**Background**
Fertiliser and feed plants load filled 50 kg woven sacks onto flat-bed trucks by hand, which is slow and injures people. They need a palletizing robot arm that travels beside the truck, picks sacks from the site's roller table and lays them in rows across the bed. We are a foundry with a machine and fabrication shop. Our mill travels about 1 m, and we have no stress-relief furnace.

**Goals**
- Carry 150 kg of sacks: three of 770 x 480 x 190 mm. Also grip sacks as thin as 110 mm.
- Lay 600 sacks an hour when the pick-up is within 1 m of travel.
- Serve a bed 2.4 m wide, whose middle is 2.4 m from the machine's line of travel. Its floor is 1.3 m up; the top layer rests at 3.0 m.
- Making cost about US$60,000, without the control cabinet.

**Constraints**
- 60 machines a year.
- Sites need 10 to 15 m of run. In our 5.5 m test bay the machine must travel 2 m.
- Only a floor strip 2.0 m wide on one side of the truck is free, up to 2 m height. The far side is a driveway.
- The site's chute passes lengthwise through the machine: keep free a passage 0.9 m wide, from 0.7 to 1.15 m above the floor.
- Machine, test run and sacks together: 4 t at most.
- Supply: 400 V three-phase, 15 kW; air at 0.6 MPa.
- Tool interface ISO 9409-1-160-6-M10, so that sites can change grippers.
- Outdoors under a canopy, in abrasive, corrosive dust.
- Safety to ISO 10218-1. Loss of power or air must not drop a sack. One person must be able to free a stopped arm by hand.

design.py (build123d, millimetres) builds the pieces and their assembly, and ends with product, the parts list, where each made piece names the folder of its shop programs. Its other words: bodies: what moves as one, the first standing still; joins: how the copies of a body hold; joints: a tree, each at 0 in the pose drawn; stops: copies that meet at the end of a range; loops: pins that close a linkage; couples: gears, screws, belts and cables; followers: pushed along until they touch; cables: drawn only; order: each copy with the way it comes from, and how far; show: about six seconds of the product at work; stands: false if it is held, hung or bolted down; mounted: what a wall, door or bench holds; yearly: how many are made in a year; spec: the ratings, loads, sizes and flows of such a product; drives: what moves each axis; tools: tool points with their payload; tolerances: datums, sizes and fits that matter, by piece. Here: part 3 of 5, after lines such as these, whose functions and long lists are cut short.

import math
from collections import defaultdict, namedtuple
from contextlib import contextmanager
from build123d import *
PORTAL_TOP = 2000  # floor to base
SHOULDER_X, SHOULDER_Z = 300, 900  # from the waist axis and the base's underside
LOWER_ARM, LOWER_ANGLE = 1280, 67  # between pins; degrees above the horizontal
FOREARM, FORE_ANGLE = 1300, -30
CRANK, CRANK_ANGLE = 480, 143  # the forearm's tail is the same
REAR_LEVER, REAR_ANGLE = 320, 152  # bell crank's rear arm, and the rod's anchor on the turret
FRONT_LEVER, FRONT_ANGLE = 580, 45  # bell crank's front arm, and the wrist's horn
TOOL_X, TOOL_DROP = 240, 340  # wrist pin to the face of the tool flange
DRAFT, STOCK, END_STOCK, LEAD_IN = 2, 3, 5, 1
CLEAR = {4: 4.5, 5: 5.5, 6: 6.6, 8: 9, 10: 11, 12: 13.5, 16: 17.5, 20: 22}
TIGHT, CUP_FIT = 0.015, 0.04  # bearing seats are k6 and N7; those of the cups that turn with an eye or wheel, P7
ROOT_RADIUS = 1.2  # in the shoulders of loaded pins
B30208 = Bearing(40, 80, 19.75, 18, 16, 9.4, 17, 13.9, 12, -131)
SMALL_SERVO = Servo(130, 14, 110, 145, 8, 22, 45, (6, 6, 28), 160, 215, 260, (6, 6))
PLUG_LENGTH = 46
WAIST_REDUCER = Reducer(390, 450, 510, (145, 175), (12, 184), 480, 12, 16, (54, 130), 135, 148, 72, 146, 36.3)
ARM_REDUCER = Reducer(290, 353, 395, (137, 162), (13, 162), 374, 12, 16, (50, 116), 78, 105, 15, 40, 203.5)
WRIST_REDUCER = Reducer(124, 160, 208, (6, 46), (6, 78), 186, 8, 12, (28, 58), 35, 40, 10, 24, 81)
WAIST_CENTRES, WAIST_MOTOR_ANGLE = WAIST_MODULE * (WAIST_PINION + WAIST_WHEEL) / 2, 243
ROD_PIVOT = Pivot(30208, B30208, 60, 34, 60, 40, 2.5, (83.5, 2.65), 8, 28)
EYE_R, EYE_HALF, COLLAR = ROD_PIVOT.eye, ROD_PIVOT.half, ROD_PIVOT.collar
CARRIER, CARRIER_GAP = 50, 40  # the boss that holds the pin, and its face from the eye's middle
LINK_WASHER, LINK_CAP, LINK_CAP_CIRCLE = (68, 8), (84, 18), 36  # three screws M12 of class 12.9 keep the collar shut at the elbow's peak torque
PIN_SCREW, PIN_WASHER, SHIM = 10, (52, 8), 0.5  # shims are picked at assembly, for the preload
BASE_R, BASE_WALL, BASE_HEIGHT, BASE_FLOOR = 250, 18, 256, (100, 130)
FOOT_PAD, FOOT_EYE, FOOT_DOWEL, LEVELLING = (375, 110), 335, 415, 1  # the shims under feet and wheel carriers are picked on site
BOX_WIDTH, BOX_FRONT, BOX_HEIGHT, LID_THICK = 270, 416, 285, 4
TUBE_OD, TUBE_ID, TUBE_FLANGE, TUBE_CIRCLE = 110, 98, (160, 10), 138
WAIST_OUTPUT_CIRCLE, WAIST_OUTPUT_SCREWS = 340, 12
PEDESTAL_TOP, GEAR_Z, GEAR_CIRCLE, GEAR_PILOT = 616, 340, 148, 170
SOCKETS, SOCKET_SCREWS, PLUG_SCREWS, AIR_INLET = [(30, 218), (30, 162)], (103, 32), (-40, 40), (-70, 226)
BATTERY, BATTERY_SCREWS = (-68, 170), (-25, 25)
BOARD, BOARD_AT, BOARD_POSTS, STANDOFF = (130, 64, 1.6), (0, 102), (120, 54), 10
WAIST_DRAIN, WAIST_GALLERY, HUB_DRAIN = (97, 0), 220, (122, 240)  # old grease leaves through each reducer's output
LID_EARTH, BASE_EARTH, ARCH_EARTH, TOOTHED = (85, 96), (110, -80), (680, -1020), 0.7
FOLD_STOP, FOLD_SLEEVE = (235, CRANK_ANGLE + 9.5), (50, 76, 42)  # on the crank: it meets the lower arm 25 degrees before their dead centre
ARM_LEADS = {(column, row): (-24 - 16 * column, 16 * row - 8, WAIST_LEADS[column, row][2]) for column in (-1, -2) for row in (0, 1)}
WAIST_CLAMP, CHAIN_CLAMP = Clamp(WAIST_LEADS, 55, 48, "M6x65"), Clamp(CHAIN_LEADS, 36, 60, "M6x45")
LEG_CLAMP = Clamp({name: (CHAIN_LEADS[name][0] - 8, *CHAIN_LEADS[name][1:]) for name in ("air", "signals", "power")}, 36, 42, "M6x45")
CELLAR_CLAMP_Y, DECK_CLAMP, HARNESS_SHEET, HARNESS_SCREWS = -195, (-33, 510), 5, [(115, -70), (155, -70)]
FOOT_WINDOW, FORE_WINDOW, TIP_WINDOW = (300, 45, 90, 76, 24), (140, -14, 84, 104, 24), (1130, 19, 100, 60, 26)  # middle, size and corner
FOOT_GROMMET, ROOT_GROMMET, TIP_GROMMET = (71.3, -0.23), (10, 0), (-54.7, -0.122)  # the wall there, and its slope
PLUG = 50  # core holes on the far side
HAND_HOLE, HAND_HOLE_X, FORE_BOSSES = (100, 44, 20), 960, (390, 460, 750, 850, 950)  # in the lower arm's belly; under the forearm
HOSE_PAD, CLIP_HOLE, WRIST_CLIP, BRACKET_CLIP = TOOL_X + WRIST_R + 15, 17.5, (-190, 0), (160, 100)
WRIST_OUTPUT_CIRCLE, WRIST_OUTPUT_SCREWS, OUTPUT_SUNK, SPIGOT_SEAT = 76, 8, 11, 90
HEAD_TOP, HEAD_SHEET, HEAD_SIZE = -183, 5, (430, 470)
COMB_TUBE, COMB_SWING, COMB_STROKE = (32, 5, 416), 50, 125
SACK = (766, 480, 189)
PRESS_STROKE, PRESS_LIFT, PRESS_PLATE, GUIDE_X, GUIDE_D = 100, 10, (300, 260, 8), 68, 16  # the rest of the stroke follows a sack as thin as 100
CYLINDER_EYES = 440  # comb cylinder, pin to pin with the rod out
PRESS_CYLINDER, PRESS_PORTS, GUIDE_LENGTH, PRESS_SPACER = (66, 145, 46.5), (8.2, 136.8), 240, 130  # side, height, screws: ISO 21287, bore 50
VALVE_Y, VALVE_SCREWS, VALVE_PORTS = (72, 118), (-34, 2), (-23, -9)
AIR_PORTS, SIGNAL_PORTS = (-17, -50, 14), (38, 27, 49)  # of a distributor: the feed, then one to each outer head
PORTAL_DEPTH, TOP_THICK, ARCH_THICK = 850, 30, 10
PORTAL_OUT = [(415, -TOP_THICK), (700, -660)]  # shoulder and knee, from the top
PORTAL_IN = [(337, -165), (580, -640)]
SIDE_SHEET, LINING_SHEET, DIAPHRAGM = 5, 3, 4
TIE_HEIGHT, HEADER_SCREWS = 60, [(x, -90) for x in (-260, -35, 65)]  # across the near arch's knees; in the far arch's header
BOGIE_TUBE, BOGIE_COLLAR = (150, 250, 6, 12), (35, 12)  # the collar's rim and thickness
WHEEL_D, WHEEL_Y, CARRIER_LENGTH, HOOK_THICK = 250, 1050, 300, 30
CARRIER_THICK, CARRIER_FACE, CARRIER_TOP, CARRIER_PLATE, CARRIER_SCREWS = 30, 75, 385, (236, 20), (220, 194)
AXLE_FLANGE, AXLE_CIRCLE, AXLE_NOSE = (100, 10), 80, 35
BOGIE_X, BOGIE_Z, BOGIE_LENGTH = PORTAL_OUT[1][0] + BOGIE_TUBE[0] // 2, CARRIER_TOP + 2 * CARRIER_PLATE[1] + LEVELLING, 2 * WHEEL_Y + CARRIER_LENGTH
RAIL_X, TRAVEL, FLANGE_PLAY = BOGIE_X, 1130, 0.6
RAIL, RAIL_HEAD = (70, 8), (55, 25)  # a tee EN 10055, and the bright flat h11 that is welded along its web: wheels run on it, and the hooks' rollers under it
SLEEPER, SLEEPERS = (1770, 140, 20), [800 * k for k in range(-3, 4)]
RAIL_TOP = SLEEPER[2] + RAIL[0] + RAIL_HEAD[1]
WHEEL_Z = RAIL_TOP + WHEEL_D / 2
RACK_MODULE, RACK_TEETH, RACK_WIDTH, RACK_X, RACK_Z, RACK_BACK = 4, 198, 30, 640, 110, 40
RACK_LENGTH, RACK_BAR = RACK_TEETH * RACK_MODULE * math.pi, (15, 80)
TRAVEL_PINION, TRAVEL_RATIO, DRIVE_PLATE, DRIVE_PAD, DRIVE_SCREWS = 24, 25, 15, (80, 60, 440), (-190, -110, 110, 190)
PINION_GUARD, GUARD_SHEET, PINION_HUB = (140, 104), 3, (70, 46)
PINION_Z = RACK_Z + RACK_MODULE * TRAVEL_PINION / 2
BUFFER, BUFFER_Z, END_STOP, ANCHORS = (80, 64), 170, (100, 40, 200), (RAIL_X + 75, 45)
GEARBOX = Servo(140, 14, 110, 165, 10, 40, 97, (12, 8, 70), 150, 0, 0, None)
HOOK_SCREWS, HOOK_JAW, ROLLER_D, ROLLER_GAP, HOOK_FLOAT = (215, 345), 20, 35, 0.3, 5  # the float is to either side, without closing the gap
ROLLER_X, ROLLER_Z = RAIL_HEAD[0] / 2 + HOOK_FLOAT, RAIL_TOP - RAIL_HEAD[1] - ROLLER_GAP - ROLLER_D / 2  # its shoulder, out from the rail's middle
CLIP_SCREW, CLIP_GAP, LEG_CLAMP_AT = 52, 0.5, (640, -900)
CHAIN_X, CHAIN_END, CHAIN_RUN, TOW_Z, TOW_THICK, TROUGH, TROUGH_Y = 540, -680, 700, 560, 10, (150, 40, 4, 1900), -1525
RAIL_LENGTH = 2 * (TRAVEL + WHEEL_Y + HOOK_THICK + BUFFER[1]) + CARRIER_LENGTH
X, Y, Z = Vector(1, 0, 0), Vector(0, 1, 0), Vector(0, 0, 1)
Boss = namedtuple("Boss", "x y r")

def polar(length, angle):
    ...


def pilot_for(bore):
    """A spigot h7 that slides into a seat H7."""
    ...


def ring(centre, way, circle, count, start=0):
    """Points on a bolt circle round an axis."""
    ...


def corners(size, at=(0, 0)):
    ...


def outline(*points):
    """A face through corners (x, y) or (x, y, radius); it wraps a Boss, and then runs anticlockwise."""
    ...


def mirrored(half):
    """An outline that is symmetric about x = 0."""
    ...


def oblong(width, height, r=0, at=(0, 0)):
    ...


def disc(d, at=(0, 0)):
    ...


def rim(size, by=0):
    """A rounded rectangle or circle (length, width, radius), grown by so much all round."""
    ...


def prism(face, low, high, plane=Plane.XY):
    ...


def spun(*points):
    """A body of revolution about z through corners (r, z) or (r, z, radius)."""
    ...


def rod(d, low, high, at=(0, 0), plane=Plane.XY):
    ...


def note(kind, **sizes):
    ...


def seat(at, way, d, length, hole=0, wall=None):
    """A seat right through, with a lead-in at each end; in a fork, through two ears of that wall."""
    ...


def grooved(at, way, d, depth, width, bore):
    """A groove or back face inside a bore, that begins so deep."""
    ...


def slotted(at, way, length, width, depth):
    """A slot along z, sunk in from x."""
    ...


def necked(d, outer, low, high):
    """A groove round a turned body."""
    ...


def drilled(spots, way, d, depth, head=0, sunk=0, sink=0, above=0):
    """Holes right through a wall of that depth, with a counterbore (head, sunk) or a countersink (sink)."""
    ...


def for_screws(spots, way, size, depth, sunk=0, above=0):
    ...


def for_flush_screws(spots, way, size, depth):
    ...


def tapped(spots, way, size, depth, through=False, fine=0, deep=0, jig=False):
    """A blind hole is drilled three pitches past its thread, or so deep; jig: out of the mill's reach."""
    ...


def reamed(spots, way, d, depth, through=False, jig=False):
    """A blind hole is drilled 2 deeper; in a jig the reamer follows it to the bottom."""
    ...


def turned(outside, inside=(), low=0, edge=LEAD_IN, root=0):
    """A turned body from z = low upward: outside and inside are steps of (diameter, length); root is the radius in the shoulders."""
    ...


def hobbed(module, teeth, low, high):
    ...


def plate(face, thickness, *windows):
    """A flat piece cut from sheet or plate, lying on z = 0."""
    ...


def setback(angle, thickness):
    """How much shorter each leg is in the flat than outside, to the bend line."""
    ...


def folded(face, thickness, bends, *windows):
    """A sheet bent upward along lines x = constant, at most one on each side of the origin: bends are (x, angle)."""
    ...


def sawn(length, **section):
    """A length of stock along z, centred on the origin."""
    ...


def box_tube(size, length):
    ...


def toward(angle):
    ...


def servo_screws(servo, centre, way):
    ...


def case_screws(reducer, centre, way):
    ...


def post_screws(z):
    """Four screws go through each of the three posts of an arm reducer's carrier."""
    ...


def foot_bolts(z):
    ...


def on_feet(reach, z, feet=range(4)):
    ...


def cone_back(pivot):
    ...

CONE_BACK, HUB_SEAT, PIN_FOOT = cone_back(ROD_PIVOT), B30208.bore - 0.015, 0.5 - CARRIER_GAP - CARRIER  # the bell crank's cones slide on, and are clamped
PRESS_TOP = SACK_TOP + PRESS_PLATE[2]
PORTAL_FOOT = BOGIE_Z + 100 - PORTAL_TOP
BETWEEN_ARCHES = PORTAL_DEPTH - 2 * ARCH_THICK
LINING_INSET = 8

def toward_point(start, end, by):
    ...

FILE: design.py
def leg_plates():
    """The flat plates that box a leg in, as (from, to, thickness); the metal lies left of that line.

    A diaphragm crosses the box at each bend, and turns the skins' pull round it. The linings go in last, so that the torch reaches every seam."""
    (shoulder, knee), (throat, haunch) = PORTAL_OUT, [Vector(at) + X * LINING_INSET for at in PORTAL_IN]
    under_shoulder = toward_point(shoulder, knee, 10) + (Vector(knee) - Vector(shoulder)).normalized().cross(Z) * SIDE_SHEET
    half = Y * DIAPHRAGM / 2
    return {
        "Corner diaphragm": (throat + Y * LINING_SHEET, under_shoulder, DIAPHRAGM),
        "Knee diaphragm": (Vector(PORTAL_IN[1]) - half, toward_point(knee, PORTAL_IN[1], SIDE_SHEET + 2.8) - half, DIAPHRAGM),
        "Portal lining": (toward_point(haunch, throat, 3), throat, LINING_SHEET),
        "Leg lining": (Vector(haunch.X, PORTAL_FOOT), haunch - half - Y * 1.4, LINING_SHEET),
    }


def arch_leg():
    shoulder, knee = PORTAL_OUT
    return [(PORTAL_IN[1][0], PORTAL_FOOT), (knee[0], PORTAL_FOOT), (*knee, 2.5 * SIDE_SHEET), shoulder]


def make_portal_arch():
    """Open to the floor, for the site's chute."""
    with BuildPart() as arch:
        plate(mirrored([*[(*at, 10) for at in PORTAL_IN], *arch_leg()]), ARCH_THICK)
        tapped([(*at, ARCH_THICK) for at in HEADER_SCREWS], Z, 10, ARCH_THICK, through=True)
    return arch.part


def make_tied_arch():
    """The tie keeps the legs from spreading; it is cut in one with them."""
    throat, haunch = PORTAL_IN
    with BuildPart() as arch:
        plate(mirrored([(haunch[0], haunch[1] - TIE_HEIGHT, 20), *arch_leg()]), ARCH_THICK, mirrored([(*throat, 10), (*haunch, 12)]))
        clamp = [(LEG_CLAMP_AT[0] + side * LEG_CLAMP.screws, LEG_CLAMP_AT[1]) for side in (-1, 1)]
        tapped([(*p, ARCH_THICK) for p in (*clamp, ARCH_EARTH)], Z, 6, ARCH_THICK, through=True)
    return arch.part


def make_portal_side():
    """A leg's skin from the foot up, bent once at the knee."""
    top, knee = PORTAL_OUT
    angle = math.degrees(math.atan2(knee[0] - top[0], top[1] - knee[1]))
    bend = knee[1] - PORTAL_FOOT - setback(angle, SIDE_SHEET)
    length = bend + math.dist(top, knee) - setback(angle, SIDE_SHEET)
    with BuildPart() as skin:
        folded(oblong(length, BETWEEN_ARCHES, 0, (length / 2, 0)), SIDE_SHEET, [(bend, angle)])
    return skin.part


def leg_plate(name, vent=0):
    start, end, thickness = leg_plates()[name]
    length = round((end - start).length, 1)
    with BuildPart() as strip:
        plate(oblong(length, BETWEEN_ARCHES, 0, (length / 2, 0)), thickness, *[disc(vent, (length / 2, 0))] if vent else [])
    return strip.part


def make_corner_diaphragm():
    return leg_plate("Corner diaphragm")


def make_knee_diaphragm():
    return leg_plate("Knee diaphragm", vent=20)


def make_portal_lining():
    return leg_plate("Portal lining")


def make_leg_lining():
    return leg_plate("Leg lining")


def make_portal_ceiling():
    with BuildPart() as ceiling:
        plate(oblong(2 * (PORTAL_IN[0][0] + LINING_INSET), BETWEEN_ARCHES), LINING_SHEET, disc(280))  # a hand reaches the waist's drain and the harness through it
    return ceiling.part


def make_portal_top():
    with BuildPart() as top:
        plate(oblong(2 * PORTAL_OUT[0][0], PORTAL_DEPTH), TOP_THICK, disc(420))
        tapped(foot_bolts(TOP_THICK), Z, 20, TOP_THICK, through=True)
        reamed(on_feet(FOOT_DOWEL, TOP_THICK, (0, 2)), Z, 16, TOP_THICK, through=True)
    return top.part


def make_bogie_tube():
    with BuildPart() as tube:
        box_tube(BOGIE_TUBE, BOGIE_LENGTH)
    return tube.part


def make_bogie_collar():
    """Welded all round the tube and lapped onto an arch: it takes the bogie's twist. The tube's middle is the origin, and x is outward."""
    (width, height, _, r), edge = BOGIE_TUBE, BOGIE_COLLAR[0]
    x, y, leg = width / 2 + edge, height / 2 + edge, PORTAL_IN[1][0] + 12 - BOGIE_X
    with BuildPart() as collar:
        shape = outline((-x, -y, 20), (x, -y, 20), (x, y, 30), (-width / 2 - 12, y + 180, 20), (leg, y + 180, 12), (leg, PORTAL_TOP + PORTAL_FOOT + 12 - BOGIE_Z - height / 2, 20))
        plate(shape, BOGIE_COLLAR[1], rim((width, height, r), 0.2))
    return collar.part


def carrier_plate(thickness, *windows):
    plate(oblong(CARRIER_LENGTH, CARRIER_PLATE[0], 12), thickness, *windows)


def make_bogie_pad():
    """Spans both webs of the tube."""
    with BuildPart() as pad:
        carrier_plate(CARRIER_PLATE[1])
        tapped([(*at, CARRIER_PLATE[1]) for at in corners(CARRIER_SCREWS)], Z, 16, CARRIER_PLATE[1], through=True)
    return pad.part


def make_carrier_shim():
    """Picked so that all four wheels bear, and the pinion meshes."""
    with BuildPart() as shim:
        carrier_plate(LEVELLING, *[disc(20, at) for at in corners(CARRIER_SCREWS)])
    return shim.part


def make_carrier_top():
    """Joins two carriers into a fork; its wide holes set the wheel's gauge and toe."""
    with BuildPart() as top:
        carrier_plate(CARRIER_PLATE[1], *[disc(20, at) for at in corners(CARRIER_SCREWS)])
    return top.part


def make_wheel_carrier():
    """One stands on each side of a wheel, under a web of the bogie. The axle is z; x points to the bogie's end."""
    half, top = CARRIER_LENGTH / 2, CARRIER_TOP - WHEEL_Z
    with BuildPart() as carrier:
        plate(outline((-half, top), (-half, 60, 30), (-45, -68, 40), (half, -68, 10), (half, top)), CARRIER_THICK, disc(COLLAR - 2 * STOCK))
        seat((0, 0, CARRIER_THICK), Z, COLLAR, CARRIER_THICK, COLLAR - 2 * STOCK)
        tapped(ring((0, 0, CARRIER_THICK), Z, AXLE_CIRCLE, 4, 45), Z, 8, CARRIER_THICK, through=True)
        tapped([(half, z - WHEEL_Z, CARRIER_THICK / 2) for z in HOOK_SCREWS], X, 16, 28)
    return carrier.part


def make_wheel_axle():
    """Pressed through both cones while the sleeve backs them; it rests in both carriers, and its flange is screwed to the outer one. The wheel's middle is z = 0."""
    with BuildPart() as axle:
        low = SHIM - CARRIER_FACE
        end = CARRIER_FACE - CONE_BACK
        turned([(AXLE_NOSE - 0.03, end), (B30208.bore + TIGHT, 2 * CONE_BACK - SHIM), (COLLAR - 0.03, end), AXLE_FLANGE], low=low, root=ROOT_RADIUS)
        tapped([(0, 0, low)], -Z, PIN_SCREW, 22)
        for_screws(ring((0, 0, CARRIER_FACE + AXLE_FLANGE[1]), Z, AXLE_CIRCLE, 4, 45), Z, 8, AXLE_FLANGE[1])
    return axle.part


def make_wheel_sleeve():
    """Clamps the cones on the axle, and floats in the inner carrier."""
    with BuildPart() as sleeve:
        length = CARRIER_FACE - CONE_BACK
        turned([(COLLAR - 0.03, length)], [(AXLE_NOSE, length)], CONE_BACK)
    return sleeve.part


def wheel(rim):
    with BuildPart() as body:
        half, tread = CARRIER_GAP - 2, RAIL_HEAD[0] / 2 + FLANGE_PLAY
        turned([(WHEEL_D + (rim or 0.06), 2 * half)], [(B30208.od - CUP_FIT, 2 * half)], -half)
        if rim:
            necked(WHEEL_D + 0.06, WHEEL_D + rim, -tread, tread)
        groove, width = ROD_PIVOT.groove
        grooved((0, 0, half), Z, groove, half - width / 2, width, B30208.od)
    return body.part


def make_guide_wheel():
    return wheel(30)


def make_plain_wheel():
    """Runs on the rail away from the rack, and takes up errors of the gauge."""
    return wheel(0)


def hook_screws():
    return [(side * (CARRIER_FACE - CARRIER_THICK / 2), z) for side in (-1, 1) for z in HOOK_SCREWS]


def make_rail_hook():
    """Holds a level roller under the rail's head against tipping, and meets the end buffer. x is outward from the rail's middle."""
    half, top, low = CARRIER_FACE + 8, CARRIER_TOP - 10, RAIL_TOP + 5
    with BuildPart() as hook:
        back = ROLLER_X + HOOK_JAW
        jaw = [(ROLLER_X, low, 4), (ROLLER_X, ROLLER_Z - 16.5, 3), (back, ROLLER_Z - 16.5, 3), (back, ROLLER_Z + 20, 10), (68, low, 10)]
        plate(outline((-half, top, 10), (-half, 185, 20), (-40, low, 10), *jaw, (half, 185, 20), (half, top, 10)), HOOK_THICK, oblong(64, 110, 25, (0, 285)))
        drilled([(*at, HOOK_THICK) for at in hook_screws()], Z, 20, HOOK_THICK)  # wide, to set the roller
        reamed([(back, ROLLER_Z, HOOK_THICK / 2)], X, 16, HOOK_JAW, through=True)
    return hook.part


def make_chain_trough():
    width, height, wall, length = TROUGH
    with BuildPart() as trough:
        sawn(length, type="channel", w=width, h=height, wall=wall)
        tapped([(side * CHAIN_CLAMP.screws, wall, TROUGH_Y - CHAIN_END) for side in (-1, 1)], Y, 6, wall, through=True)
    return trough.part


def make_tow_bracket():
    """Pulls the drag chain; drawn where it stands."""
    root, half = -PORTAL_DEPTH / 2 - BOGIE_COLLAR[1], TROUGH[0] / 2
    with BuildPart() as bracket:
        shape = outline((CHAIN_X - half, CHAIN_END - 25, 8), (CHAIN_X + half, CHAIN_END - 25, 8), (686, root), (602, root), (CHAIN_X - half, CHAIN_END + 25, 8))
        plate(shape, TOW_THICK)
        tapped([(CHAIN_X + side * CHAIN_CLAMP.screws, CHAIN_END, TOW_THICK) for side in (-1, 1)], Z, 6, TOW_THICK, through=True)
    return bracket.part


DRIVE_ROW = BOGIE_Z + 50 - PINION_Z


def make_drive_pad():
    with BuildPart() as pad:
        thick, height, length = DRIVE_PAD
        sawn(length, type="rect", w=thick, h=height)
        tapped([(-thick / 2, 0, z) for z in DRIVE_SCREWS], -X, 16, 26)
    return pad.part


def make_drive_plate():
    """Its slots set the pinion's mesh."""
    with BuildPart() as drive:
        half = [(82, -78, 15), (DRIVE_PAD[2] / 2, DRIVE_ROW - 30, 15), (DRIVE_PAD[2] / 2, DRIVE_ROW + 35, 15)]
        slots = [outline(*[Boss(x, DRIVE_ROW + rise, CLEAR[16] / 2) for rise in (-4, 4)]) for x in DRIVE_SCREWS]
        plate(outline(*half, *[(-x, y, r) for x, y, r in half[::-1]]), DRIVE_PLATE, disc(GEARBOX.spigot + 0.5), *slots)
        tapped(servo_screws(GEARBOX, (0, 0, DRIVE_PLATE), Z), Z, GEARBOX.screw, DRIVE_PLATE, through=True)
    return drive.part


def make_pinion_guard():
    """A channel round the pinion, from 5 above the rack to 5 under the bogie."""
    back, low, high = setback(90, GUARD_SHEET), RACK_Z + RACK_MODULE + 5 - PINION_Z, BOGIE_Z - 5 - PINION_Z
    line = PINION_GUARD[0] / 2 - back
    with BuildPart() as guard:
        folded(oblong(2 * (line + PINION_GUARD[1] - back), high - low, 0, (0, (high + low) / 2)), GUARD_SHEET, [(-line, 90), (line, 90)])
    return guard.part


def make_travel_pinion():
    """Its hub makes room for the whole length of the gearbox's key."""
    with BuildPart() as pinion:
        length = PINION_HUB[1] + RACK_WIDTH + 4
        turned([PINION_HUB, (RACK_MODULE * (TRAVEL_PINION + 2), RACK_WIDTH + 4)], [(GEARBOX.shaft, length)])
        hobbed(RACK_MODULE, TRAVEL_PINION, PINION_HUB[1], length)
        reach = GEARBOX.shaft / 2 + 3.3  # keyway DIN 6885
        note("keyway", width=GEARBOX.key[0], reach=reach, low=0, high=length)
        add(prism(oblong(reach, GEARBOX.key[0], 0, (reach / 2, 0)), 0, length), mode=Mode.SUBTRACT)
    return pinion.part


def rack_screws():
    return [k * 300 for k in range(-4, 5)]


def make_rack():
    """Runs along z with its teeth up y."""
    height, step, lean = RACK_BACK + RACK_MODULE, RACK_MODULE * math.pi, math.tan(math.radians(20))
    line = height / 2 - RACK_MODULE
    with BuildPart() as rack:
        sawn(RACK_LENGTH, type="rect", w=RACK_WIDTH, h=height)
        note("rack", module=RACK_MODULE, teeth=RACK_TEETH, line=line, low=-RACK_LENGTH / 2, high=RACK_LENGTH / 2)
        gap = [(line + up, side * (step / 4 + 0.05 + up * lean)) for up, side in ((-1.25 * RACK_MODULE, -1), (RACK_MODULE + 1, -1), (RACK_MODULE + 1, 1), (-1.25 * RACK_MODULE, 1))]
        with Locations([(0, 0, (k + 0.5) * step - RACK_LENGTH / 2) for k in range(RACK_TEETH)]):
            add(prism(outline(*gap), -RACK_WIDTH, RACK_WIDTH, Plane.YZ), mode=Mode.SUBTRACT)
        for_flush_screws([(-RACK_WIDTH / 2, -6, z) for z in rack_screws()], -X, 10, RACK_WIDTH)
    return rack.part


def make_rack_bar():
    with BuildPart() as bar:
        sawn(RACK_LENGTH, type="rect", w=RACK_BAR[0], h=RACK_BAR[1])
        up = RACK_Z - RACK_BACK / 2 + RACK_MODULE / 2 - 6 - SLEEPER[2] - RACK_BAR[1] / 2
        tapped([(-RACK_BAR[0] / 2, up, z) for z in rack_screws()], -X, 10, RACK_BAR[0], through=True)
    return bar.part


def make_sleeper():
    with BuildPart() as sleeper:
        sawn(SLEEPER[0], type="rect", w=SLEEPER[1], h=SLEEPER[2])
        tapped([(0, SLEEPER[2] / 2, i * RAIL_X + j * CLIP_SCREW) for i in (-1, 1) for j in (-1, 1)], Y, 12, SLEEPER[2], through=True)
        drilled([(i * ANCHORS[1], SLEEPER[2] / 2, j * ANCHORS[0]) for i, j in corners((2, 2))], Y, CLEAR[20], SLEEPER[2])  # for the site's floor anchors M20
    return sleeper.part


def make_rail_head():
    with BuildPart() as head:
        sawn(RAIL_LENGTH, type="rect", w=RAIL_HEAD[0], h=RAIL_HEAD[1])
    return head.part


def make_rail_clip():
    """x is up, y points to the rail, and the screw stands 8 behind the middle; it bears on the rail's foot before the sleeper."""
    with BuildPart() as clip:
        sawn(40, type="rect", w=20, h=50)
        slotted((-10, CLIP_SCREW - RAIL[0] / 2 - 8.5 + 10, 0), -X, 70, 20, RAIL[1] - CLIP_GAP)
        for_screws([(10, -8, 0)], X, 12, 20)
    return clip.part


def make_end_stop():
    with BuildPart() as stop:
        width, thick, height = END_STOP
        sawn(height, type="rect", w=width, h=thick)
        tapped([(0, thick / 2, BUFFER_Z - SLEEPER[2] - height / 2)], Y, 12, thick, through=True)
    return stop.part


def make_brake_board():
    with BuildPart() as board:
        with BuildSketch():
            Rectangle(*BOARD[:2])
            with Locations(corners(BOARD_POSTS)):
                Circle(1.6, mode=Mode.SUBTRACT)
        extrude(amount=BOARD[2])
    return board.part


# ======================================================================== Bought parts, drawn simply
def shaped(body, *hollows):
    with BuildPart() as bought:
        add(body)
        if hollows:
            add(hollows, mode=Mode.SUBTRACT)
    return bought.part

def collar(inside, outside, low, high):
    return spun((inside / 2, low), (outside / 2, low), (outside / 2, high), (inside / 2, high))


def hoop(middle, cord, z):
    return Pos(0, 0, z) * Solid.make_torus(middle / 2, cord / 2)


def hexagon(across, low, high):
    return prism(outline(*[polar(across / math.sqrt(3), 60 * k) for k in range(6)]), low, high)


def cap_screw(d, length):
    head = {3: 5.5, 4: 7, 5: 8.5, 6: 10, 8: 13, 10: 16}.get(d, 1.5 * d)
    key = {3: 2.5, 4: 3, 5: 4, 6: 5, 8: 6, 10: 8, 12: 10, 16: 14, 20: 17}[d]
    return shaped(spun((0, -length), (d / 2 - 0.6, -length), (d / 2, 0.6 - length), (d / 2, 0), (head / 2, 0), (head / 2, 0.9 * d), (0.44 * head, d), (0, d)), hexagon(key, 0.45 * d, d))


def flush_screw(d, length):
    key = {6: 4, 8: 5, 10: 6}[d]
    return shaped(spun((0, -length), (0.4 * d, -length), (d / 2, 0.1 * d - length), (d / 2, -0.62 * d), (1.12 * d, 0), (0, 0)), hexagon(key, -0.44 * d, 0))


def button_screw(d, length):
    return shaped(spun((0, -length), (d / 2 - 0.5, -length), (d / 2, 0.5 - length), (d / 2, 0), (0.95 * d, 0), (0.9 * d, 0.2 * d), (0.4 * d, 0.55 * d), (0, 0.55 * d)), hexagon(0.6 * d, 0.2 * d, d))


def set_screw(d, length):
    return shaped(spun((0, -length), (d / 2 - 0.6, -length), (d / 2, 0.6 - length), (d / 2, 0), (0, 0)), hexagon(d / 2, -d / 2, 0))


def make_shoulder_screw():
    return shaped([rod(10, -16, 0), rod(11.97, 0, 20), rod(18, 20, 29)], hexagon(6, 24, 29))


def dowel(d, length):
    r, edge = d / 2 + 0.006, 0.08 * d
    return shaped(spun((0, 0), (r - edge, 0), (r, edge), (r, length - edge), (r - edge, length), (0, length)))


def diamond_pin(d, length):
    """Its outer half is relieved to two lands, 2 wide, which bear along x only."""
    head = outline((-d / 2, -1), (0, -0.35 * d), (d / 2, -1), (d / 2, 1), (0, 0.35 * d), (-d / 2, 1))
    return shaped(dowel(d, length), rod(2 * d, length / 2, length) - (prism(head, 0, length) & rod(d - 0.03, 0, length)))


def nut(d, across, height):
    return shaped(hexagon(across, 0, height), rod(d, 0, height))


def flat_ring(inside, outside, thick):
    return shaped(collar(inside, outside, 0, thick))


def bearing_cup(size):
    slope = math.tan(math.radians(size.angle))
    return shaped(spun((0.04 - size.apex * slope, 0), (size.od / 2, 0, 1.5), (size.od / 2, size.cup), (0.04 + (size.cup - size.apex) * slope, size.cup)))


def bearing_cone(size):
    """Inner ring with its rollers; its back is at z = width."""
    half, lean = math.radians(size.angle - size.lean), math.radians(size.lean)
    low, high, long = size.width - 0.87 * size.cone, size.width - 0.19 * size.cone, 0.66 * size.cone
    small, large = ((z - size.apex) * math.tan(lean - half) + 0.05 for z in (low, high))
    middle = ((low + high) / 2 + 0.9 - size.apex) / math.cos(lean)
    roller = Pos(0, 0, size.apex) * Rot(0, size.lean, 0) * spun((0, middle - long / 2), ((middle - long / 2) * math.tan(half), middle - long / 2), ((middle + long / 2) * math.tan(half), middle + long / 2), (0, middle + long / 2))
    front, rib = size.width - size.cone, 0.35 * size.roller
    race = spun((size.bore / 2, front), (small + 1, front), (small + 1, low - 0.4), (small + 0.1, low - 0.4), (large + 0.4, high + 1), (large + rib, high + 1), (large + rib, size.width), (size.bore / 2, size.width, 1.5))
    return shaped([race, *[Rot(0, 0, 360 * k / size.rollers) * roller for k in range(size.rollers)]])


def ball_ring(size, outer):
    """The outer ring of a ball bearing, or its inner ring with the row of balls."""
    bore, od, width = size
    middle, ball = (bore + od) / 2, 0.29 * (od - bore)
    return shaped(collar(middle + 0.6 * ball, od, 0, width), hoop(middle, ball + 0.1, width / 2)) if outer else shaped([collar(bore, middle - 0.6 * ball, 0, width), hoop(middle, ball, width / 2)])


def shaft_seal(shaft, bore, width):
    """Its open side faces +z."""
    r, room = shaft / 2 - 0.2, (bore - shaft) / 2 + 0.3
    shell = [(r + a * room, b * width) for a, b in ((0.93, 0), (1, 0.1), (1, 0.9), (0.93, 1), (0.74, 1), (0.74, 0.28))]
    lip = [(r + a * width, b * width) for a, b in ((0.3, 0.28), (0.36, 0.88), (0.23, 0.95), (0, 0.72), (0.2, 0.28), (0.2, 0.2), (0, 0.1), (0, 0.04), (0.22, 0))]
    return shaped(spun(*shell, *lip))


def end_cover(pivot):
    r = pivot.bearing.od / 2 + 0.15
    return shaped(spun((0, 8), (r - 2.5, 8), (r - 2.5, 0), (r - 0.6, 0), (r, 1), (r, 10, 1), (0, 10)))


def bore_circlip(groove, width, thick):
    """Sprung into its groove; it thins toward the lugs for the pliers."""
    lugs = [(x, 5.5 - groove / 2) for x in (-8, 8)]
    face = disc(groove).cut(disc(groove - 1.6 * width, (0, -0.2 * width)).cut(*[disc(8, at) for at in lugs]), oblong(10, groove, 0, (0, -groove / 2)), *[disc(3, at) for at in lugs])
    return shaped(prism(face.faces().sort_by(SortBy.AREA)[-1], 0, thick))


def o_ring(bore, cord):
    return shaped(hoop(bore + cord, cord, 0))


def make_core_plug():
    return shaped(spun((0, 0.5), (PLUG / 2 - 4, 0.5), (PLUG / 2 - 4, -10), (PLUG / 2 - 0.5, -10), (PLUG / 2 + 0.4, -8), (PLUG / 2 + 0.4, 0), (PLUG / 2 + 4, 0), (PLUG / 2 + 3, 2.5), (0, 3)))


def make_oval_plug():
    return shaped([prism(rim(HAND_HOLE, 0.4), -10, 0), prism(rim(HAND_HOLE, 4), 0, 3)], prism(rim(HAND_HOLE, -4), -10, 0.5))


def tube_plug(size):
    """Shuts the end of a box tube."""
    width, height, wall, r = size
    inside = [side - 2 * wall + 0.04 for side in (width, height)]
    return shaped([prism(oblong(width, height, r), 0, 4), prism(oblong(*inside, r - wall + 0.02), -16, 0)], prism(oblong(inside[0] - 6, inside[1] - 6, 2), -16, 0))


def make_grease_plug():
    return shaped(rod(10, -8, 0), hexagon(5, -4, 0))


def make_buffer():
    r, height = BUFFER[0] / 2, BUFFER[1]
    return shaped(spun((0, -35), (6, -35), (6, 0), (r, 0), (r, 5), (r - 4, height, 10), (0, height)))


def stop_buffer(size):
    d, height, stud = size
    return shaped(spun((0, -stud), (6, -stud), (6, 0), (d / 2, 0), (d / 2, 4), (d / 2 - 3, height, 6), (0, height)))


def make_stop_sleeve():
    """Its bore is 3% under the pin, so that it grips."""
    pin, outside, length = FOLD_SLEEVE
    bore = 0.97 * pin
    return shaped(spun((bore / 2, 0), (outside / 2, 0, 3), (outside / 2, length, 3), (bore / 2, length)))


def make_eye_bolt():
    return shaped([spun((0, -27), (7, -27), (8, -26), (8, 0), (17.5, 0), (17.5, 6), (12, 12), (0, 12)), Pos(0, 0, 31) * Rot(0, 90, 0) * hoop(49, 14, 0)])


def key_seat(size):
    """Where the key lies in a shaft that points down z."""
    width, height, length = size.key
    return Plane((size.shaft / 2 - 0.6 * height - 0.2, 0, 4 + length / 2 - size.reach), Z, X)


def shaft_key(size, seat=False):
    """The key, or its seat P9 in the shaft."""
    width, height, length = size.key
    r = (width - TIGHT * seat) / 2
    return shaped(prism(outline(Boss((width - length) / 2, 0, r), Boss((length - width) / 2, 0, r)), 0, height + 2 * seat))


def flanged_frame(size):
    """Square flange, spigot and a body with scooped corners; the flange's face is z = 0."""
    side = size.flange - 8
    section = oblong(side, side, 12).cut(*[disc(3.4 * size.screw + 6, p) for p in corners((side - 2.2 * size.screw,) * 2)]).face()
    flange = oblong(size.flange, size.flange, 22).cut(*[disc(CLEAR[size.screw], (p.X, p.Y)) for p in servo_screws(size, (0, 0, 0), Z)]).face()
    return [prism(flange, 0, size.plate), rod(size.spigot - 0.04, -5, 0), prism(section, size.plate, size.stator)]


def servo_sockets(size):
    """Power and encoder sockets, M23, with z out of them."""
    return [Plane((0, size.flange / 2 - 4, size.stator - 32), X, Y), Plane((0, 0.42 * size.flange, (size.stator + size.brake) / 2), X, Y)]


def socket(face):
    return [prism(oblong(32, 32, 4), -8, 4, face), rod(23, 4, 18, plane=face)]


def servo_frame(size):
    room = rod(0.78 * size.flange, size.plate + 14, size.stator - 18)
    return shaped(flanged_frame(size) + socket(servo_sockets(size)[0]), room, rod(size.shaft + 5.1, -5, size.stator), collar(size.spigot + 3.2, size.spigot + 10.4, 0, 1.5))


def servo_stator(size):
    low, high, r = size.plate + 16, size.stator - 20, 0.39 * size.flange
    return shaped(spun((0.25 * size.flange, low, 5), (r - 5, low, 5), (r - 5, low + 16), (r, low + 16), (r, high - 16), (r - 5, high - 16), (r - 5, high, 5), (0.25 * size.flange, high, 5), (0.25 * size.flange, high - 16), (0.23 * size.flange, high - 16), (0.23 * size.flange, low + 16), (0.25 * size.flange, low + 16)))


def servo_rotor(size):
    """Shaft, magnets, brake disc and code disc."""
    low, high = size.plate + 14.1, size.stator - 18.1
    parts = [rod(size.shaft, -size.reach, -5), rod(size.shaft + 5, -5, size.stator + 26), rod(size.shaft + 14, low, high), rod(0.45 * size.flange, low + 18, high - 18)]
    parts += [rod(0.6 * size.flange, size.stator + 8, size.stator + 16), rod(10, size.stator, size.brake + 16), rod(0.28 * size.flange, size.brake + 14, size.brake + 16)]
    return shaped(parts, key_seat(size) * shaft_key(size, True))


def servo_brake(size):
    d = 0.86 * size.flange
    shell = spun((0, size.stator), (d / 2, size.stator), (d / 2, size.brake, 8), (0, size.brake))
    return shaped([shell, *socket(servo_sockets(size)[1])], rod(0.6 * size.flange + 6, size.stator, size.stator + 16.3), rod(size.shaft + 8, size.stator, size.stator + 28), rod(11, size.stator, size.brake), collar(0.36 * size.flange, 0.6 * size.flange, size.stator + 16, size.brake - 14))


def servo_encoder(size):
    r = 0.27 * size.flange
    return shaped(spun((r - 4, size.brake), (r + 3, size.brake), (r, size.length, 8), (0, size.length), (0, size.brake + 22), (r - 4, size.brake + 22)))


def make_motor_plug():
    return shaped(spun((0, 18), (11.5, 18), (11.5, 7), (14, 7), (14, 22), (12.5, 23), (12.5, 38), (10, PLUG_LENGTH), (0, PLUG_LENGTH)))


def pin_room(size):
    return min(15, size.output / 19)


def main_bearings(size, play):
    return [hoop(size.output, pin_room(size) + play, z) for z in (size.discs[0] - pin_room(size) + 2, size.discs[1] + pin_room(size))]


def o_ring_seat(size):
    return size.seat[1] + 4.5 if size.case[1] > size.seat[1] else size.seat[0] - 14


def reducer_case(size):
    """With the ring of pins and the rows of both main bearings; the output's face is z = 0."""
    room, z = pin_room(size), o_ring_seat(size)
    hollows = [rod(size.output + 0.2, 0, size.case[1]), rod(size.output + 2 * room, *size.discs), rod(size.output + 2 * room, 0, size.case[0] + 0.7 * room), collar(size.body - 4.8, size.body + 1, z - 2, z + 2)]
    for p in case_screws(size, (0, 0, 0), Z):
        hollows.append(rod(CLEAR[size.screw], *size.seat, (p.X, p.Y)))
        if size is not WAIST_REDUCER:
            low = size.seat[1] - 13 if size is ARM_REDUCER else size.seat[0]
            hollows.append(rod(1.5 * size.screw + 1.2, low, low + 13, (p.X, p.Y)))
    with BuildPart() as case:
        add([rod(pilot_for(size.body), *size.case), rod(pilot_for(size.flange), *size.seat)])
        add(hollows, mode=Mode.SUBTRACT)
        add([*main_bearings(size, 0), *[rod(0.6 * room, *size.discs, (p.X, p.Y)) for p in ring((0, 0, 0), Z, size.output + 2 * room - 1, 48)]])
    return case.part


def reducer_seal(size):
    return shaft_seal(size.output, size.output + 2 * pin_room(size), 0.7 * pin_room(size))


def reducer_o_ring(size):
    return o_ring(size.body - 4.8, 3)


def posts_and_cranks(size):
    scale = min(1, size.output / 290)
    return [[(p.X, p.Y) for p in ring((0, 0, 0), Z, 2 * r, 3, start)] for r, start in ((size.posts, 60), (size.cranks, 0))] + [scale]


def reducer_carrier(size):
    posts, cranks, scale = posts_and_cranks(size)
    top = size.case[1] - 1
    parts = [rod(pilot_for(size.output), 0, size.discs[0]), rod(pilot_for(size.output), size.discs[1], top), *[rod(64 * scale, *size.discs, at) for at in posts]]
    hollows = [*main_bearings(size, 0.2), rod(size.hollow, size.discs[0] - 4, top), *[rod(36 * scale, size.discs[0] - 6, top, at) for at in cranks]]
    if size is ARM_REDUCER:
        hollows += [solid for p in post_screws(0) for solid in (rod(CLEAR[16], 0, top, (p.X, p.Y)), rod(25, POST_SCREW_SEAT, top, (p.X, p.Y)))]
    else:
        hollows += [rod(d, 0, depth, (p.X, p.Y)) for p, d, depth in output_threads(size)]
    if size is WAIST_REDUCER:
        hollows += [rod(TUBE_OD + 10, 0, top), rod(164, 149.9, 166.1)]
    hollows.append(rod(10, 0, size.discs[0], {WAIST_REDUCER: WAIST_DRAIN, ARM_REDUCER: polar(*HUB_DRAIN), WRIST_REDUCER: (0, 0)}[size]))  # grease outlet
    return shaped(parts, *hollows)


POST_SCREW_SEAT = 134


def output_threads(size):
    if size is WAIST_REDUCER:
        return [(p, 16, 32) for p in ring((0, 0, 0), Z, WAIST_OUTPUT_CIRCLE, WAIST_OUTPUT_SCREWS, 15)]
    return [(p, 10, 19) for p in ring((0, 0, 0), Z, WRIST_OUTPUT_CIRCLE, WRIST_OUTPUT_SCREWS)]


def reducer_disc(size):
    """One lobe fewer than the case has pins."""
    posts, cranks, scale = posts_and_cranks(size)
    room = pin_room(size)
    tip = size.output / 2 + 0.7 * room - 0.8
    rim = [polar(tip - 0.3 * room * (k % 2 == 0), 180 * k / 47) for k in range(95)]
    lobes = Face(Wire([Edge.make_three_point_arc(*rim[k:k + 3]) for k in range(0, 94, 2)]))
    face = lobes.cut(disc(size.hollow + 2), *[disc(70 * scale, at) for at in posts], *[disc(36 * scale, at) for at in cranks]).face()
    return shaped(prism(face, 0, (size.discs[1] - size.discs[0]) / 2 - 1))


def spur_stage(size):
    return size.case[1] + 1, size.case[1] + 1 + min(15, size.output / 12)


def reducer_crank(size):
    """A crankshaft with its spur gear, without teeth."""
    scale = posts_and_cranks(size)[2]
    return shaped([rod(36 * scale, size.discs[0] - 6, spur_stage(size)[0]), rod(2 * (size.cranks - size.sun) - 1, *spur_stage(size))])


def input_gear(size, servo, face):
    """The reducer's pinion, without teeth, with a keyed socket for the motor whose flange lies at face."""
    low, high = spur_stage(size)
    tip = face - servo.reach
    keyway = prism(oblong(servo.shaft / 2 + 4, servo.key[0], 0, (servo.shaft / 4 + 2, 0)), tip, face)
    return shaped([rod(2 * size.sun, low, tip), rod(1.6 * servo.shaft, max(tip - 8, high + 1), face - 8)], rod(servo.shaft, tip, face), keyway, rod(servo.grub[0], -servo.shaft, 0, (0, face - 24), Plane.YZ))


def make_waist_sleeve():
    """The hollow reducer's centre pinion, without teeth, and the flange for the centre gear."""
    top = GEAR_Z - BASE_FLOOR[1] + 4
    parts = [rod(2 * WAIST_REDUCER.sun, 140, top), rod(163.8, 150, 166), rod(GEAR_PILOT - 0.04, spur_stage(WAIST_REDUCER)[1] + 1, top)]
    return shaped(parts, rod(TUBE_OD + 12, 140, top), *[rod(8, top - 13, top, (p.X, p.Y)) for p in ring((0, 0, 0), Z, GEAR_CIRCLE, 8)])


def make_gearbox_case():
    top = GEARBOX.stator + 14
    holes = [rod(8, top - 14, top, (p.X, p.Y)) for p in ring((0, 0, 0), Z, SMALL_SERVO.circle, 4)]
    return shaped([*flanged_frame(GEARBOX), Rot(0, 0, 45) * prism(oblong(130, 130, 22), GEARBOX.stator, top)], rod(55.1, -5, 30), rod(100.2, 29.9, top - 5), rod(SMALL_SERVO.spigot, top - 6, top), *holes)


def make_gearbox_output():
    return shaped([rod(GEARBOX.shaft, -GEARBOX.reach, -18), rod(55, -18, 30), rod(100, 30, 95)], rod(21, 55, 95), key_seat(GEARBOX) * shaft_key(GEARBOX, True), rod(PIN_SCREW, -GEARBOX.reach, 22 - GEARBOX.reach))


def make_gearbox_sun():
    face = GEARBOX.stator + 14
    tip = face - SMALL_SERVO.reach
    return shaped([rod(20, 55.05, tip), rod(40, 95.05, face - 8)], rod(SMALL_SERVO.shaft, tip, face), prism(oblong(15, 6, 0, (7.5, 0)), tip, face))


def make_rail():
    """Foot and web are drawn without their taper"""
    side, thick = RAIL
    half = [(side / 2, 0), (side / 2, thick, thick / 2), (thick / 2, thick, thick), (thick / 2, side)]
    return shaped(prism(mirrored(half), -RAIL_LENGTH / 2, RAIL_LENGTH / 2))


def make_roller_stud():
    """Its shoulder lies on z = 0."""
    return shaped([rod(15.99, 0, 15.5), rod(16, 15.5, 32.5), rod(27, -0.8, 0), rod(20, -18.8, -0.8), rod(27, -19.6, -18.8)], hexagon(8, -19.6, -14))


def make_roller_ring():
    return shaped(spun((10.02, -18.75), (ROLLER_D / 2, -18.75, 0.6), (ROLLER_D / 2, -0.85, 0.6), (10.02, -0.85)))


def make_comb_cylinder():
    """The rear eye is the origin, with its pin along x; elbow fittings with throttles and the reed switch stand up y."""
    fittings = [prism(oblong(14, 16, 4, (0, z)), -45, -25, Plane.XZ) for z in (36, 230)] + [prism(oblong(8, 28, 2, (0, 195)), -33, -25, Plane.XZ)]
    parts = [rod(28, -9.5, 9.5, plane=Plane.YZ), prism(oblong(19, 26), 0, 24), rod(57, 23, 50), rod(54, 50, 215), rod(57, 215, 245), rod(38, 245, 268), *fittings]
    return shaped(parts, rod(12.05, -10, 10, plane=Plane.YZ), rod(50, 50, 90 + COMB_STROKE), rod(20.1, 200, 270))


def make_comb_piston():
    eye = Plane.YZ.shift_origin((0, 0, CYLINDER_EYES))
    parts = [rod(49.9, 50 + COMB_STROKE, 90 + COMB_STROKE), rod(20, 200, CYLINDER_EYES - 40), rod(19, CYLINDER_EYES - 46, CYLINDER_EYES - 20), prism(oblong(14, 16), CYLINDER_EYES - 22, CYLINDER_EYES), rod(30, -9.5, 9.5, plane=eye)]
    return shaped(parts, rod(12.05, -10, 10, plane=eye))


def press_elbows():
    """The mouths of the press cylinder's two elbow fittings, and their way along z: the lower looks up, the upper down."""
    return [((-14 * way, PRESS_CYLINDER[0] / 2 + 7, z + 10 * way), way) for way, z in zip((1, -1), PRESS_PORTS)]


def make_press_cylinder():
    side, height, screws = PRESS_CYLINDER
    fittings = [prism(oblong(13, 16, 4, (x, y - 1)), *sorted((z - 16 * way, z))) for (x, y, z), way in press_elbows()]
    return shaped([prism(oblong(side, side, 5), 0, height), *fittings], rod(50, 18, 34 + PRESS_STROKE), rod(16.1, 0, 18), *[rod(8, 0, 17, at) for at in corners((screws, screws))])


def make_press_piston():
    low, piston = PRESS_TOP + PRESS_SPACER - HEAD_TOP, 18 + PRESS_STROKE - PRESS_LIFT
    return shaped([rod(49.9, piston, piston + 16), rod(16, low, piston)], rod(10, low, low + 16))


def flanged_bush(bore, outside, length, flange, thick):
    return shaped([collar(bore + 0.06, outside + 0.045, thick - length, 0), collar(bore + 0.06, flange, 0, thick)])


def make_valve():
    """Lies on its side: spool body, two coils under one plug, and twin push-in fittings on top."""
    fittings = [prism(oblong(11, 23, 5, (x, 0)), 20, 32) for x in VALVE_PORTS] + [rod(11, -60, -48, (0, 10), Plane.YZ)]
    return shaped([prism(oblong(68, 35, 2, (-16, 0)), 0, 20), *[prism(oblong(43, 15, 3, (38.5, y)), 0, 20) for y in (-8.5, 8.5)], prism(oblong(22, 22, 3, (42, 0)), 20, 42), *fittings], *[rod(CLEAR[4], 0, 20, (x, 0)) for x in VALVE_SCREWS])


def make_distributor():
    """Shares out the air and the leads; it holds the pressure switch, a non-return valve and, behind that, a bleed valve with a knob."""
    fittings = [rod(d, 20, 32, (x, 0)) for x, d in zip(AIR_PORTS + SIGNAL_PORTS, (19, 13, 13, 10, 10, 10))] + [rod(11, -60, 56, (y, 10), Plane.YZ) for y in (-10, 10)]
    fittings += [rod(8, 16, 24, (AIR_PORTS[0], 10), Plane.XZ), rod(16, 24, 32, (AIR_PORTS[0], 10), Plane.XZ)]
    return shaped([prism(oblong(110, 36, 3, (-2, 0)), 0, 20), *fittings], *[rod(CLEAR[4], 0, 20, (x, 0)) for x in VALVE_SCREWS])


def make_hose_clip():
    """The bundle runs along y; the screw stands at +x."""
    loop = Plane.XZ.shift_origin((0, 0, 12.8))
    return shaped([rod(25.6, -7.5, 7.5, plane=loop), prism(oblong(25, 15, 0, (12.5, 0)), 0, 2)], rod(20, -9, 9, plane=loop), rod(6.4, 0, 2, (CLIP_HOLE, 0)), rod(10.4, 2, 30, (CLIP_HOLE, 0)))


def make_earth_lug():
    return shaped([rod(12, 0, 1), prism(oblong(14, 5.6, 0, (7, 0)), 0, 1), rod(6.7, 13, 26.5, (0, 3.35), Plane.YZ)], rod(6.4, 0, 1))


def make_sack():
    length, width, height = SACK
    rows = [(0.38, 1, 1), (0.48, 0.995, 0.985), (0.6, 0.99, 0.95), (0.72, 0.98, 0.88), (0.84, 0.97, 0.73), (0.94, 0.96, 0.46), (1, 0.95, 0.1)]
    sections = [Plane.YZ.offset(x * length / 2) * oblong(w * width, h * height, 0.48 * h * height) for x, w, h in rows]
    end = Solid.make_loft([section.outer_wire() for section in sections])
    return shaped([end, Rot(0, 0, 180) * end, Solid.extrude(sections[0], -X * rows[0][0] * length)])


def make_harness_socket():
    return shaped([prism(oblong(113, 43, 4), 0, 4), prism(oblong(94, 43, 6), 4, 26), prism(oblong(80, 33, 3), -22, 0)], *[rod(CLEAR[4], 0, 4, at) for at in corners(SOCKET_SCREWS)], *[rod(5, 14, 26, (x, 0)) for x in PLUG_SCREWS])


def make_harness_plug():
    return shaped([prism(oblong(94, 43, 6), 26, 78), rod(34, -68, -46, (0, 54), Plane.YZ)], *[rod(CLEAR[5], 26, 78, (x, 0)) for x in PLUG_SCREWS])


def make_air_inlet():
    return shaped([rod(20, -22, 0), hexagon(24, 0, 7), rod(20, 7, 26)], rod(12, -22, 26))


def make_standoff():
    return shaped(hexagon(5.5, 0, STANDOFF), rod(3, 0, STANDOFF))


def make_battery_box():
    """Its cover comes off from outside; its lead leaves through a grommet at the back."""
    body = [prism(oblong(62, 36, 4), 0, 16), prism(oblong(64, 38, 5), 16, 22), prism(oblong(16, 62, 6), 0, 3), rod(11.6, -7, 0)]
    return shaped(body, *[rod(CLEAR[4], 0, 3, (0, y)) for y in BATTERY_SCREWS])


def cable_clamp(size):
    """A split block with a rubber-lined bore for each lead; the leads run along y."""
    bores = [rod(d, -10, 10, (x, z), Plane.XZ) for x, z, d in size.leads.values()]
    return shaped(prism(oblong(2 * size.screws + 16, 20, 4), 0, size.height), *bores, *[rod(CLEAR[6], 0, size.height, (side * size.screws, 0)) for side in (-1, 1)])


def split_grommet(size, slope, way=-1):
    """Squeezed into a cable window, it grips each lead; its lip follows the wall's slope. The leads pass that way along z."""
    wall = Rot(0, -math.degrees(math.atan(slope)), 0)
    body = prism(rim(size[2:], 0.4), -60, 60) & wall * prism(oblong(300, 300), -18, 1)
    return shaped([body, wall * prism(rim(size[2:], 5), 0, 4)], *[rod(d, -60, 60, (-way * x, y)) for x, y, d in ARM_LEADS.values()])


# ======================================================================== Putting together
# Screws are of class 10.9, and 12.9 at the reducers. All are set with thread locker, which also seals those that enter a grease room.
# Pins and bearings that are pressed go in chilled, or into a warmed seat.
PLACES, BODIES, JOINS, ORDER = defaultdict(list), defaultdict(list), [], [[]]
JOINTS, STOPS, LOOPS, COUPLES, FOLLOWERS, DRIVES = [], [], [], [], [], []
FLIP = Rot(180, 0, 0)


def xyz(vector):
    return [round(c, 4) + 0 for c in Vector(vector)]


def frame(at, z, x=None):
    """A place with its z that way; without an x, its y is upward."""
    return Plane(Vector(at), x_dir=x or (X if z.Z else Z.cross(z)), z_dir=z).location


def link(at, angle=0, y=0):
    """A place in the arm's plane, with z toward the near side."""
    return frame(at + Y * y, -Y, toward(angle))


def up(z):
    return Pos(0, 0, z)


def point(place, *at):
    return (place * Pos(*at)).position


def axis_of(place):
    return Plane(place).z_dir


def copy_of(piece, body, place):
    PLACES[piece].append(place)
    BODIES[body].append(f"{piece}-{len(PLACES[piece])}")
    return BODIES[body][-1]


def copies(piece, shape):
    return [place * shape for place in PLACES[piece]]


def step(names, way, travel, then=None, **more):
    """Then is a second move, further out."""
    ORDER[-1].append({"put": names, **({"path": [xyz(way * travel), xyz(then)]} if then else {"from": xyz(way), "travel": travel}), **more})
    return names


def put(piece, body, place, way=None, travel=120, **joins):
    """One copy, which comes down its own z unless a way is given; joins are kind = copies."""
    name, = step([copy_of(piece, body, place)], way or axis_of(place), travel)
    JOINS.extend([name, other, kind] for kind, others in joins.items() for other in others)
    return name


def put_unit(parts, way, travel, then=None):
    """The parts (piece, body, place) of one bought unit."""
    return step([copy_of(*part) for part in parts], way, travel, then)


def screws(size, body, place, spots, way=Z, kind="Screw", then=None):
    """Screws whose heads bear at spots of a place, and look that way there."""
    places = [place * frame(spot, way) for spot in spots]
    return step([copy_of(f"{kind} {size}", body, at) for at in places], axis_of(places[0]), int(size.split("x")[1]) + 14, then)


@contextmanager
def bench(name, way, travel, **more):
    """What is put inside is built aside, and then comes as one."""
    ORDER.append([])
    yield
    ORDER[0].append({"group": name, "steps": ORDER.pop()})
    step([f"@{name}"], way, travel, **more)


def joint(name, on, moves, at, axis, kind="hinge", **more):
    JOINTS.append({"name": name, "type": kind, "on": on, "moves": moves, "at": xyz(at), "axis": xyz(axis), **more})


def loop(first, second, at, axis):
    LOOPS.append({"between": [first, second], "at": xyz(at), "axis": xyz(axis)})


def couple(follows, drive, between, **how):
    COUPLES.append({"follows": follows, "drive": drive, "between": between, **how})


def drive(name, by, rated, peak, speed, brake=True):
    DRIVES.append({"joint": name, "by": by, "rated": rated, "peak": peak, "speed": speed, "brake": brake})


def taper_roller(size, place, cup_on, cone_on, way):
    return put_unit([(f"Bearing {size} cup", cup_on, place), (f"Bearing {size} cone", cone_on, place)], way, 80)


def washered(size, body, place, spots, way=Z):
    """Screws M16 with plain washers, over slots, wide holes or soft metal."""
    for spot in spots:
        put("Washer M16", body, place * frame(spot, way), travel=20)
    screws(size, body, place, [Vector(spot) + way * 3 for spot in spots], way)


def hose_clip(body, place):
    put("Hose clip", body, place, travel=30)
    screws("M6x16", body, place, [(CLIP_HOLE, 0, 2)])


def earth_lug(place, tapped_hole=True):
    """The toothed washer bites through the paint, and locks the joint."""
    put("Toothed washer", "portal", place, travel=30)
    put("Earth lug", "portal", place * up(TOOTHED), travel=30)
    if tapped_hole:
        screws("M6x10", "portal", place, [(0, 0, TOOTHED + 1)])
    else:
        put("Nut M6", "portal", place * up(TOOTHED + 1), travel=30)


def grease_plugs(body, place, spots):
    for at in spots:
        put("Grease plug", body, place * Pos(*at), travel=30)


def clamp_leads(name, size, body, place):
    put(f"{name} clamp", body, place, travel=30)
    screws(size.screw, body, place, [(side * size.screws, 0, size.height) for side in (-1, 1)])


def end_washer(body, place, pivot=ROD_PIVOT):
    piece, size = ("Pin washer", PIN_WASHER) if pivot is ROD_PIVOT else ("Link washer", LINK_WASHER)
    put(piece, body, place, travel=50)
    screws("M10x25", body, place, [(0, 0, size[1])], kind="Flush screw")


def eye_circlip(eye, body, place, pivot):
    put(f"Circlip {pivot.bearing.od}", body, place * up(-pivot.circlip / 2), travel=60, snap=[eye])  # pliers set it into its groove


def fill_eye(eye, body, carrier, place, pivot=ROD_PIVOT, sides=1, spaced=False):
    """Circlip, both taper rollers and the seal; z points away from the carrier. A wheel is sealed on both sides."""
    eye_circlip(eye, body, place, pivot)
    bearing = lambda side: taper_roller(pivot.size, side * up(pivot.circlip / 2), body, carrier, axis_of(side))
    first = bearing(place)
    if spaced:
        put("Cone spacer", carrier, place, -axis_of(place), 60)
    cups, cones = zip(first, bearing(place * FLIP))
    JOINS.extend([cup, eye, "press"] for cup in cups)
    for side in (place, place * FLIP)[:sides]:
        put(f"Seal {pivot.collar}", body, side * up(1 - pivot.half), -axis_of(side), 40, press=[eye])
    return cones


def shut_eye(eye, body, carrier, place, pivot=ROD_PIVOT):
    end_washer(carrier, place * up(cone_back(pivot)), pivot)
    put(f"End cover {pivot.bearing.od}", body, place * up(pivot.half - 10), travel=40, press=[eye])


def set_pin(eye, body, carrier, place, pivot=ROD_PIVOT):
    """The pin is set in its eye on the bench, and is drawn into the carrier later.

    No press force passes the rollers: the cups go into the eye alone, and each cone goes onto the pin while its foot stands on the anvil."""
    out, seats = axis_of(place), [side * up(pivot.circlip / 2) for side in (place, place * FLIP)]
    eye_circlip(eye, body, place, pivot)
    for at in seats:
        put(f"Bearing {pivot.size} cup", body, at, travel=80, press=[eye])
    outer, inner = [copy_of(f"Bearing {pivot.size} cone", carrier, at) for at in seats]
    with bench(f"pin of {eye}", -out, 90):
        put("Pivot pin" if pivot is ROD_PIVOT else "Link pin", carrier, place, press=[outer, inner])
        step([inner], out, 80)
    step([outer], out, 80)
    put(f"Seal {pivot.collar}", body, place * up(1 - pivot.half), -out, 90, press=[eye])
    put(f"Shim {pivot.shim}", carrier, place * up(cone_back(pivot) - SHIM), travel=40)
    shut_eye(eye, body, carrier, place, pivot)


def draw_in(carrier, place, pivot=ROD_PIVOT):
    back = place * up(-CARRIER_GAP - CARRIER) * FLIP
    if pivot is ROD_PIVOT:
        end_washer(carrier, back)
    else:
        put("Link pin cap", carrier, back, travel=30)
        screws("M12x40", carrier, back, ring((0, 0, LINK_CAP[1]), Z, LINK_CAP_CIRCLE, 3))


def fork_bearings(name, hinge, size, place, fork, fork_body, boss, boss_body):
    """Pin, sleeve, seals and taper rollers of a fork, from both sides."""
    pin = put(f"{name} pin", boss_body, place, travel=3 * hinge.ear, press=[boss])
    put(f"{name} sleeve", boss_body, place * FLIP, travel=90)
    for side in (place, place * FLIP):
        put(f"Seal {hinge.sleeve}", fork_body, side * up(hinge.slot + 2), travel=80, press=[fork])
        _, cone = taper_roller(size, side * up(hinge.cone + hinge.bearing.width) * FLIP, fork_body, boss_body, axis_of(side))
        JOINS.append([cone, pin, "press"])
        put(f"{name} shim", fork_body, side * up(hinge.cone + hinge.bearing.width), travel=40)


def servo(kind, size, body, rotor, place, sealed=True):
    """The motor as sold, with its key; place is its flange's face."""
    parts = put_unit([(f"{kind} motor {part}", rotor if part == "rotor" else body, place) for part in ("frame", "stator", "rotor", "brake", "encoder")], axis_of(place), 100)
    put(f"Key {size.key[0]}x{size.key[2]}", rotor, place * key_seat(size).location, travel=20, press=[parts[2]])
    if sealed:
        put(f"O-ring {size.spigot + 5:.0f}x2", body, place * up(0.5), -axis_of(place), 80)
    return parts[1:3]

def screw_servo(size, body, place, screw):
    screws(screw, body, place, servo_screws(size, (0, 0, size.plate), Z))
    for face in servo_sockets(size):
        put("Motor plug", body, place * face.location, travel=40)


def lock_on(size, rotor, face):
    """The set screw of a pinion on a motor's shaft; face is the motor's flange."""
    screws("M%dx%d" % size.grub, rotor, face, [(-size.shaft / 2 - size.grub[1], 0, -24)], -X, "Set screw")


def key_on(piece, size, rotor, place, face):
    pinion = put(piece, rotor, place, -axis_of(face), 70)
    lock_on(size, rotor, face)
    return pinion


def reducer(kind, size, case_on, carrier_on, case_place, carrier_place, way, travel, *inputs):
    """A two-stage cycloidal reducer as sold; both places lie on its output's face. Its cranks and discs ride with the carrier"""
    middle = sum(size.discs) / 2
    parts = [*inputs, *[("crank", carrier_on, carrier_place * Pos(*at)) for at in posts_and_cranks(size)[1]]]
    parts += [("case", case_on, case_place), ("carrier", carrier_on, carrier_place)]
    parts += [("disc", carrier_on, carrier_place * up(z + 0.5)) for z in (size.discs[0], middle)]
    parts += [("seal", case_on, case_place * up(size.case[0])), ("O-ring", case_on, case_place * up(o_ring_seat(size)))]
    return put_unit([(f"{kind} reducer {part}", body, place) for part, body, place in parts], way, travel)[:1 + len(inputs)]


BASE = Pos(0, 0, PORTAL_TOP)
SHOULDER = Vector(SHOULDER_X, 0, PORTAL_TOP + SHOULDER_Z)
ELBOW_AT = SHOULDER + toward(LOWER_ANGLE) * LOWER_ARM
WRIST_AT = ELBOW_AT + toward(FORE_ANGLE) * FOREARM
CRANK_PIN, TAIL_PIN = (at + toward(CRANK_ANGLE) * CRANK for at in (SHOULDER, ELBOW_AT))
ANCHOR_PIN, REAR_PIN = (at + toward(REAR_ANGLE) * REAR_LEVER for at in (SHOULDER, ELBOW_AT))
FRONT_PIN, HORN_PIN = (at + toward(FRONT_ANGLE) * FRONT_LEVER for at in (ELBOW_AT, WRIST_AT))
TOOL = Pos(WRIST_AT + Vector(TOOL_X, 0, -TOOL_DROP))
LOWER, FORE = link(SHOULDER, LOWER_ANGLE), link(ELBOW_AT, FORE_ANGLE)
LID = frame((0, -BOX_FRONT, PORTAL_TOP), -Y)
SOCKET_PLACES = [LID * Pos(*at, LID_THICK) * Rot(0, 0, 180) for at in SOCKETS]
ARCH = frame((0, -PORTAL_DEPTH / 2, PORTAL_TOP), -Y)
FIXED_CLAMP, TOW_CLAMP, ARCH_CLAMP = Pos(CHAIN_X, CHAIN_END, SLEEPER[2] + TROUGH[2]), Pos(CHAIN_X, CHAIN_END, TOW_Z + TOW_THICK), ARCH * Pos(*LEG_CLAMP_AT)
BASE_CLAMP, TURRET_CLAMP = BASE * Pos(0, CELLAR_CLAMP_Y, BASE_FLOOR[0] - STOCK) * FLIP, BASE * frame((0, *DECK_CLAMP), Y, X)
GROMMETS = {
    "Foot": LOWER * frame((FOOT_WINDOW[0], FOOT_GROMMET[0], FOOT_WINDOW[1]), Y, X),
    "Root": FORE * frame((FORE_WINDOW[0], ROOT_GROMMET[0], FORE_WINDOW[1]), -Y, -X),
    "Tip": FORE * frame((*TIP_WINDOW[:2], TIP_GROMMET[0]), -Z, X),
}
GEARBOX_FACE = frame((BOGIE_X - BOGIE_TUBE[0] / 2 - DRIVE_PAD[0] - DRIVE_PLATE, 0, PINION_Z), -X)
EARTH_LUGS = LID * Pos(*LID_EARTH) * FLIP * Rot(0, 0, -90), BASE * Pos(*BASE_EARTH, BASE_FLOOR[0] - STOCK) * Rot(180, 0, 120), ARCH * Pos(*ARCH_EARTH) * Rot(0, 0, -90)
TRAVEL_MOTOR = GEARBOX_FACE * up(GEARBOX.stator + 14) * Rot(0, 0, 45)
WAIST_MOTOR = BASE * Pos(*polar(WAIST_CENTRES, WAIST_MOTOR_ANGLE), PEDESTAL_TOP) * Rot(0, 0, -90)
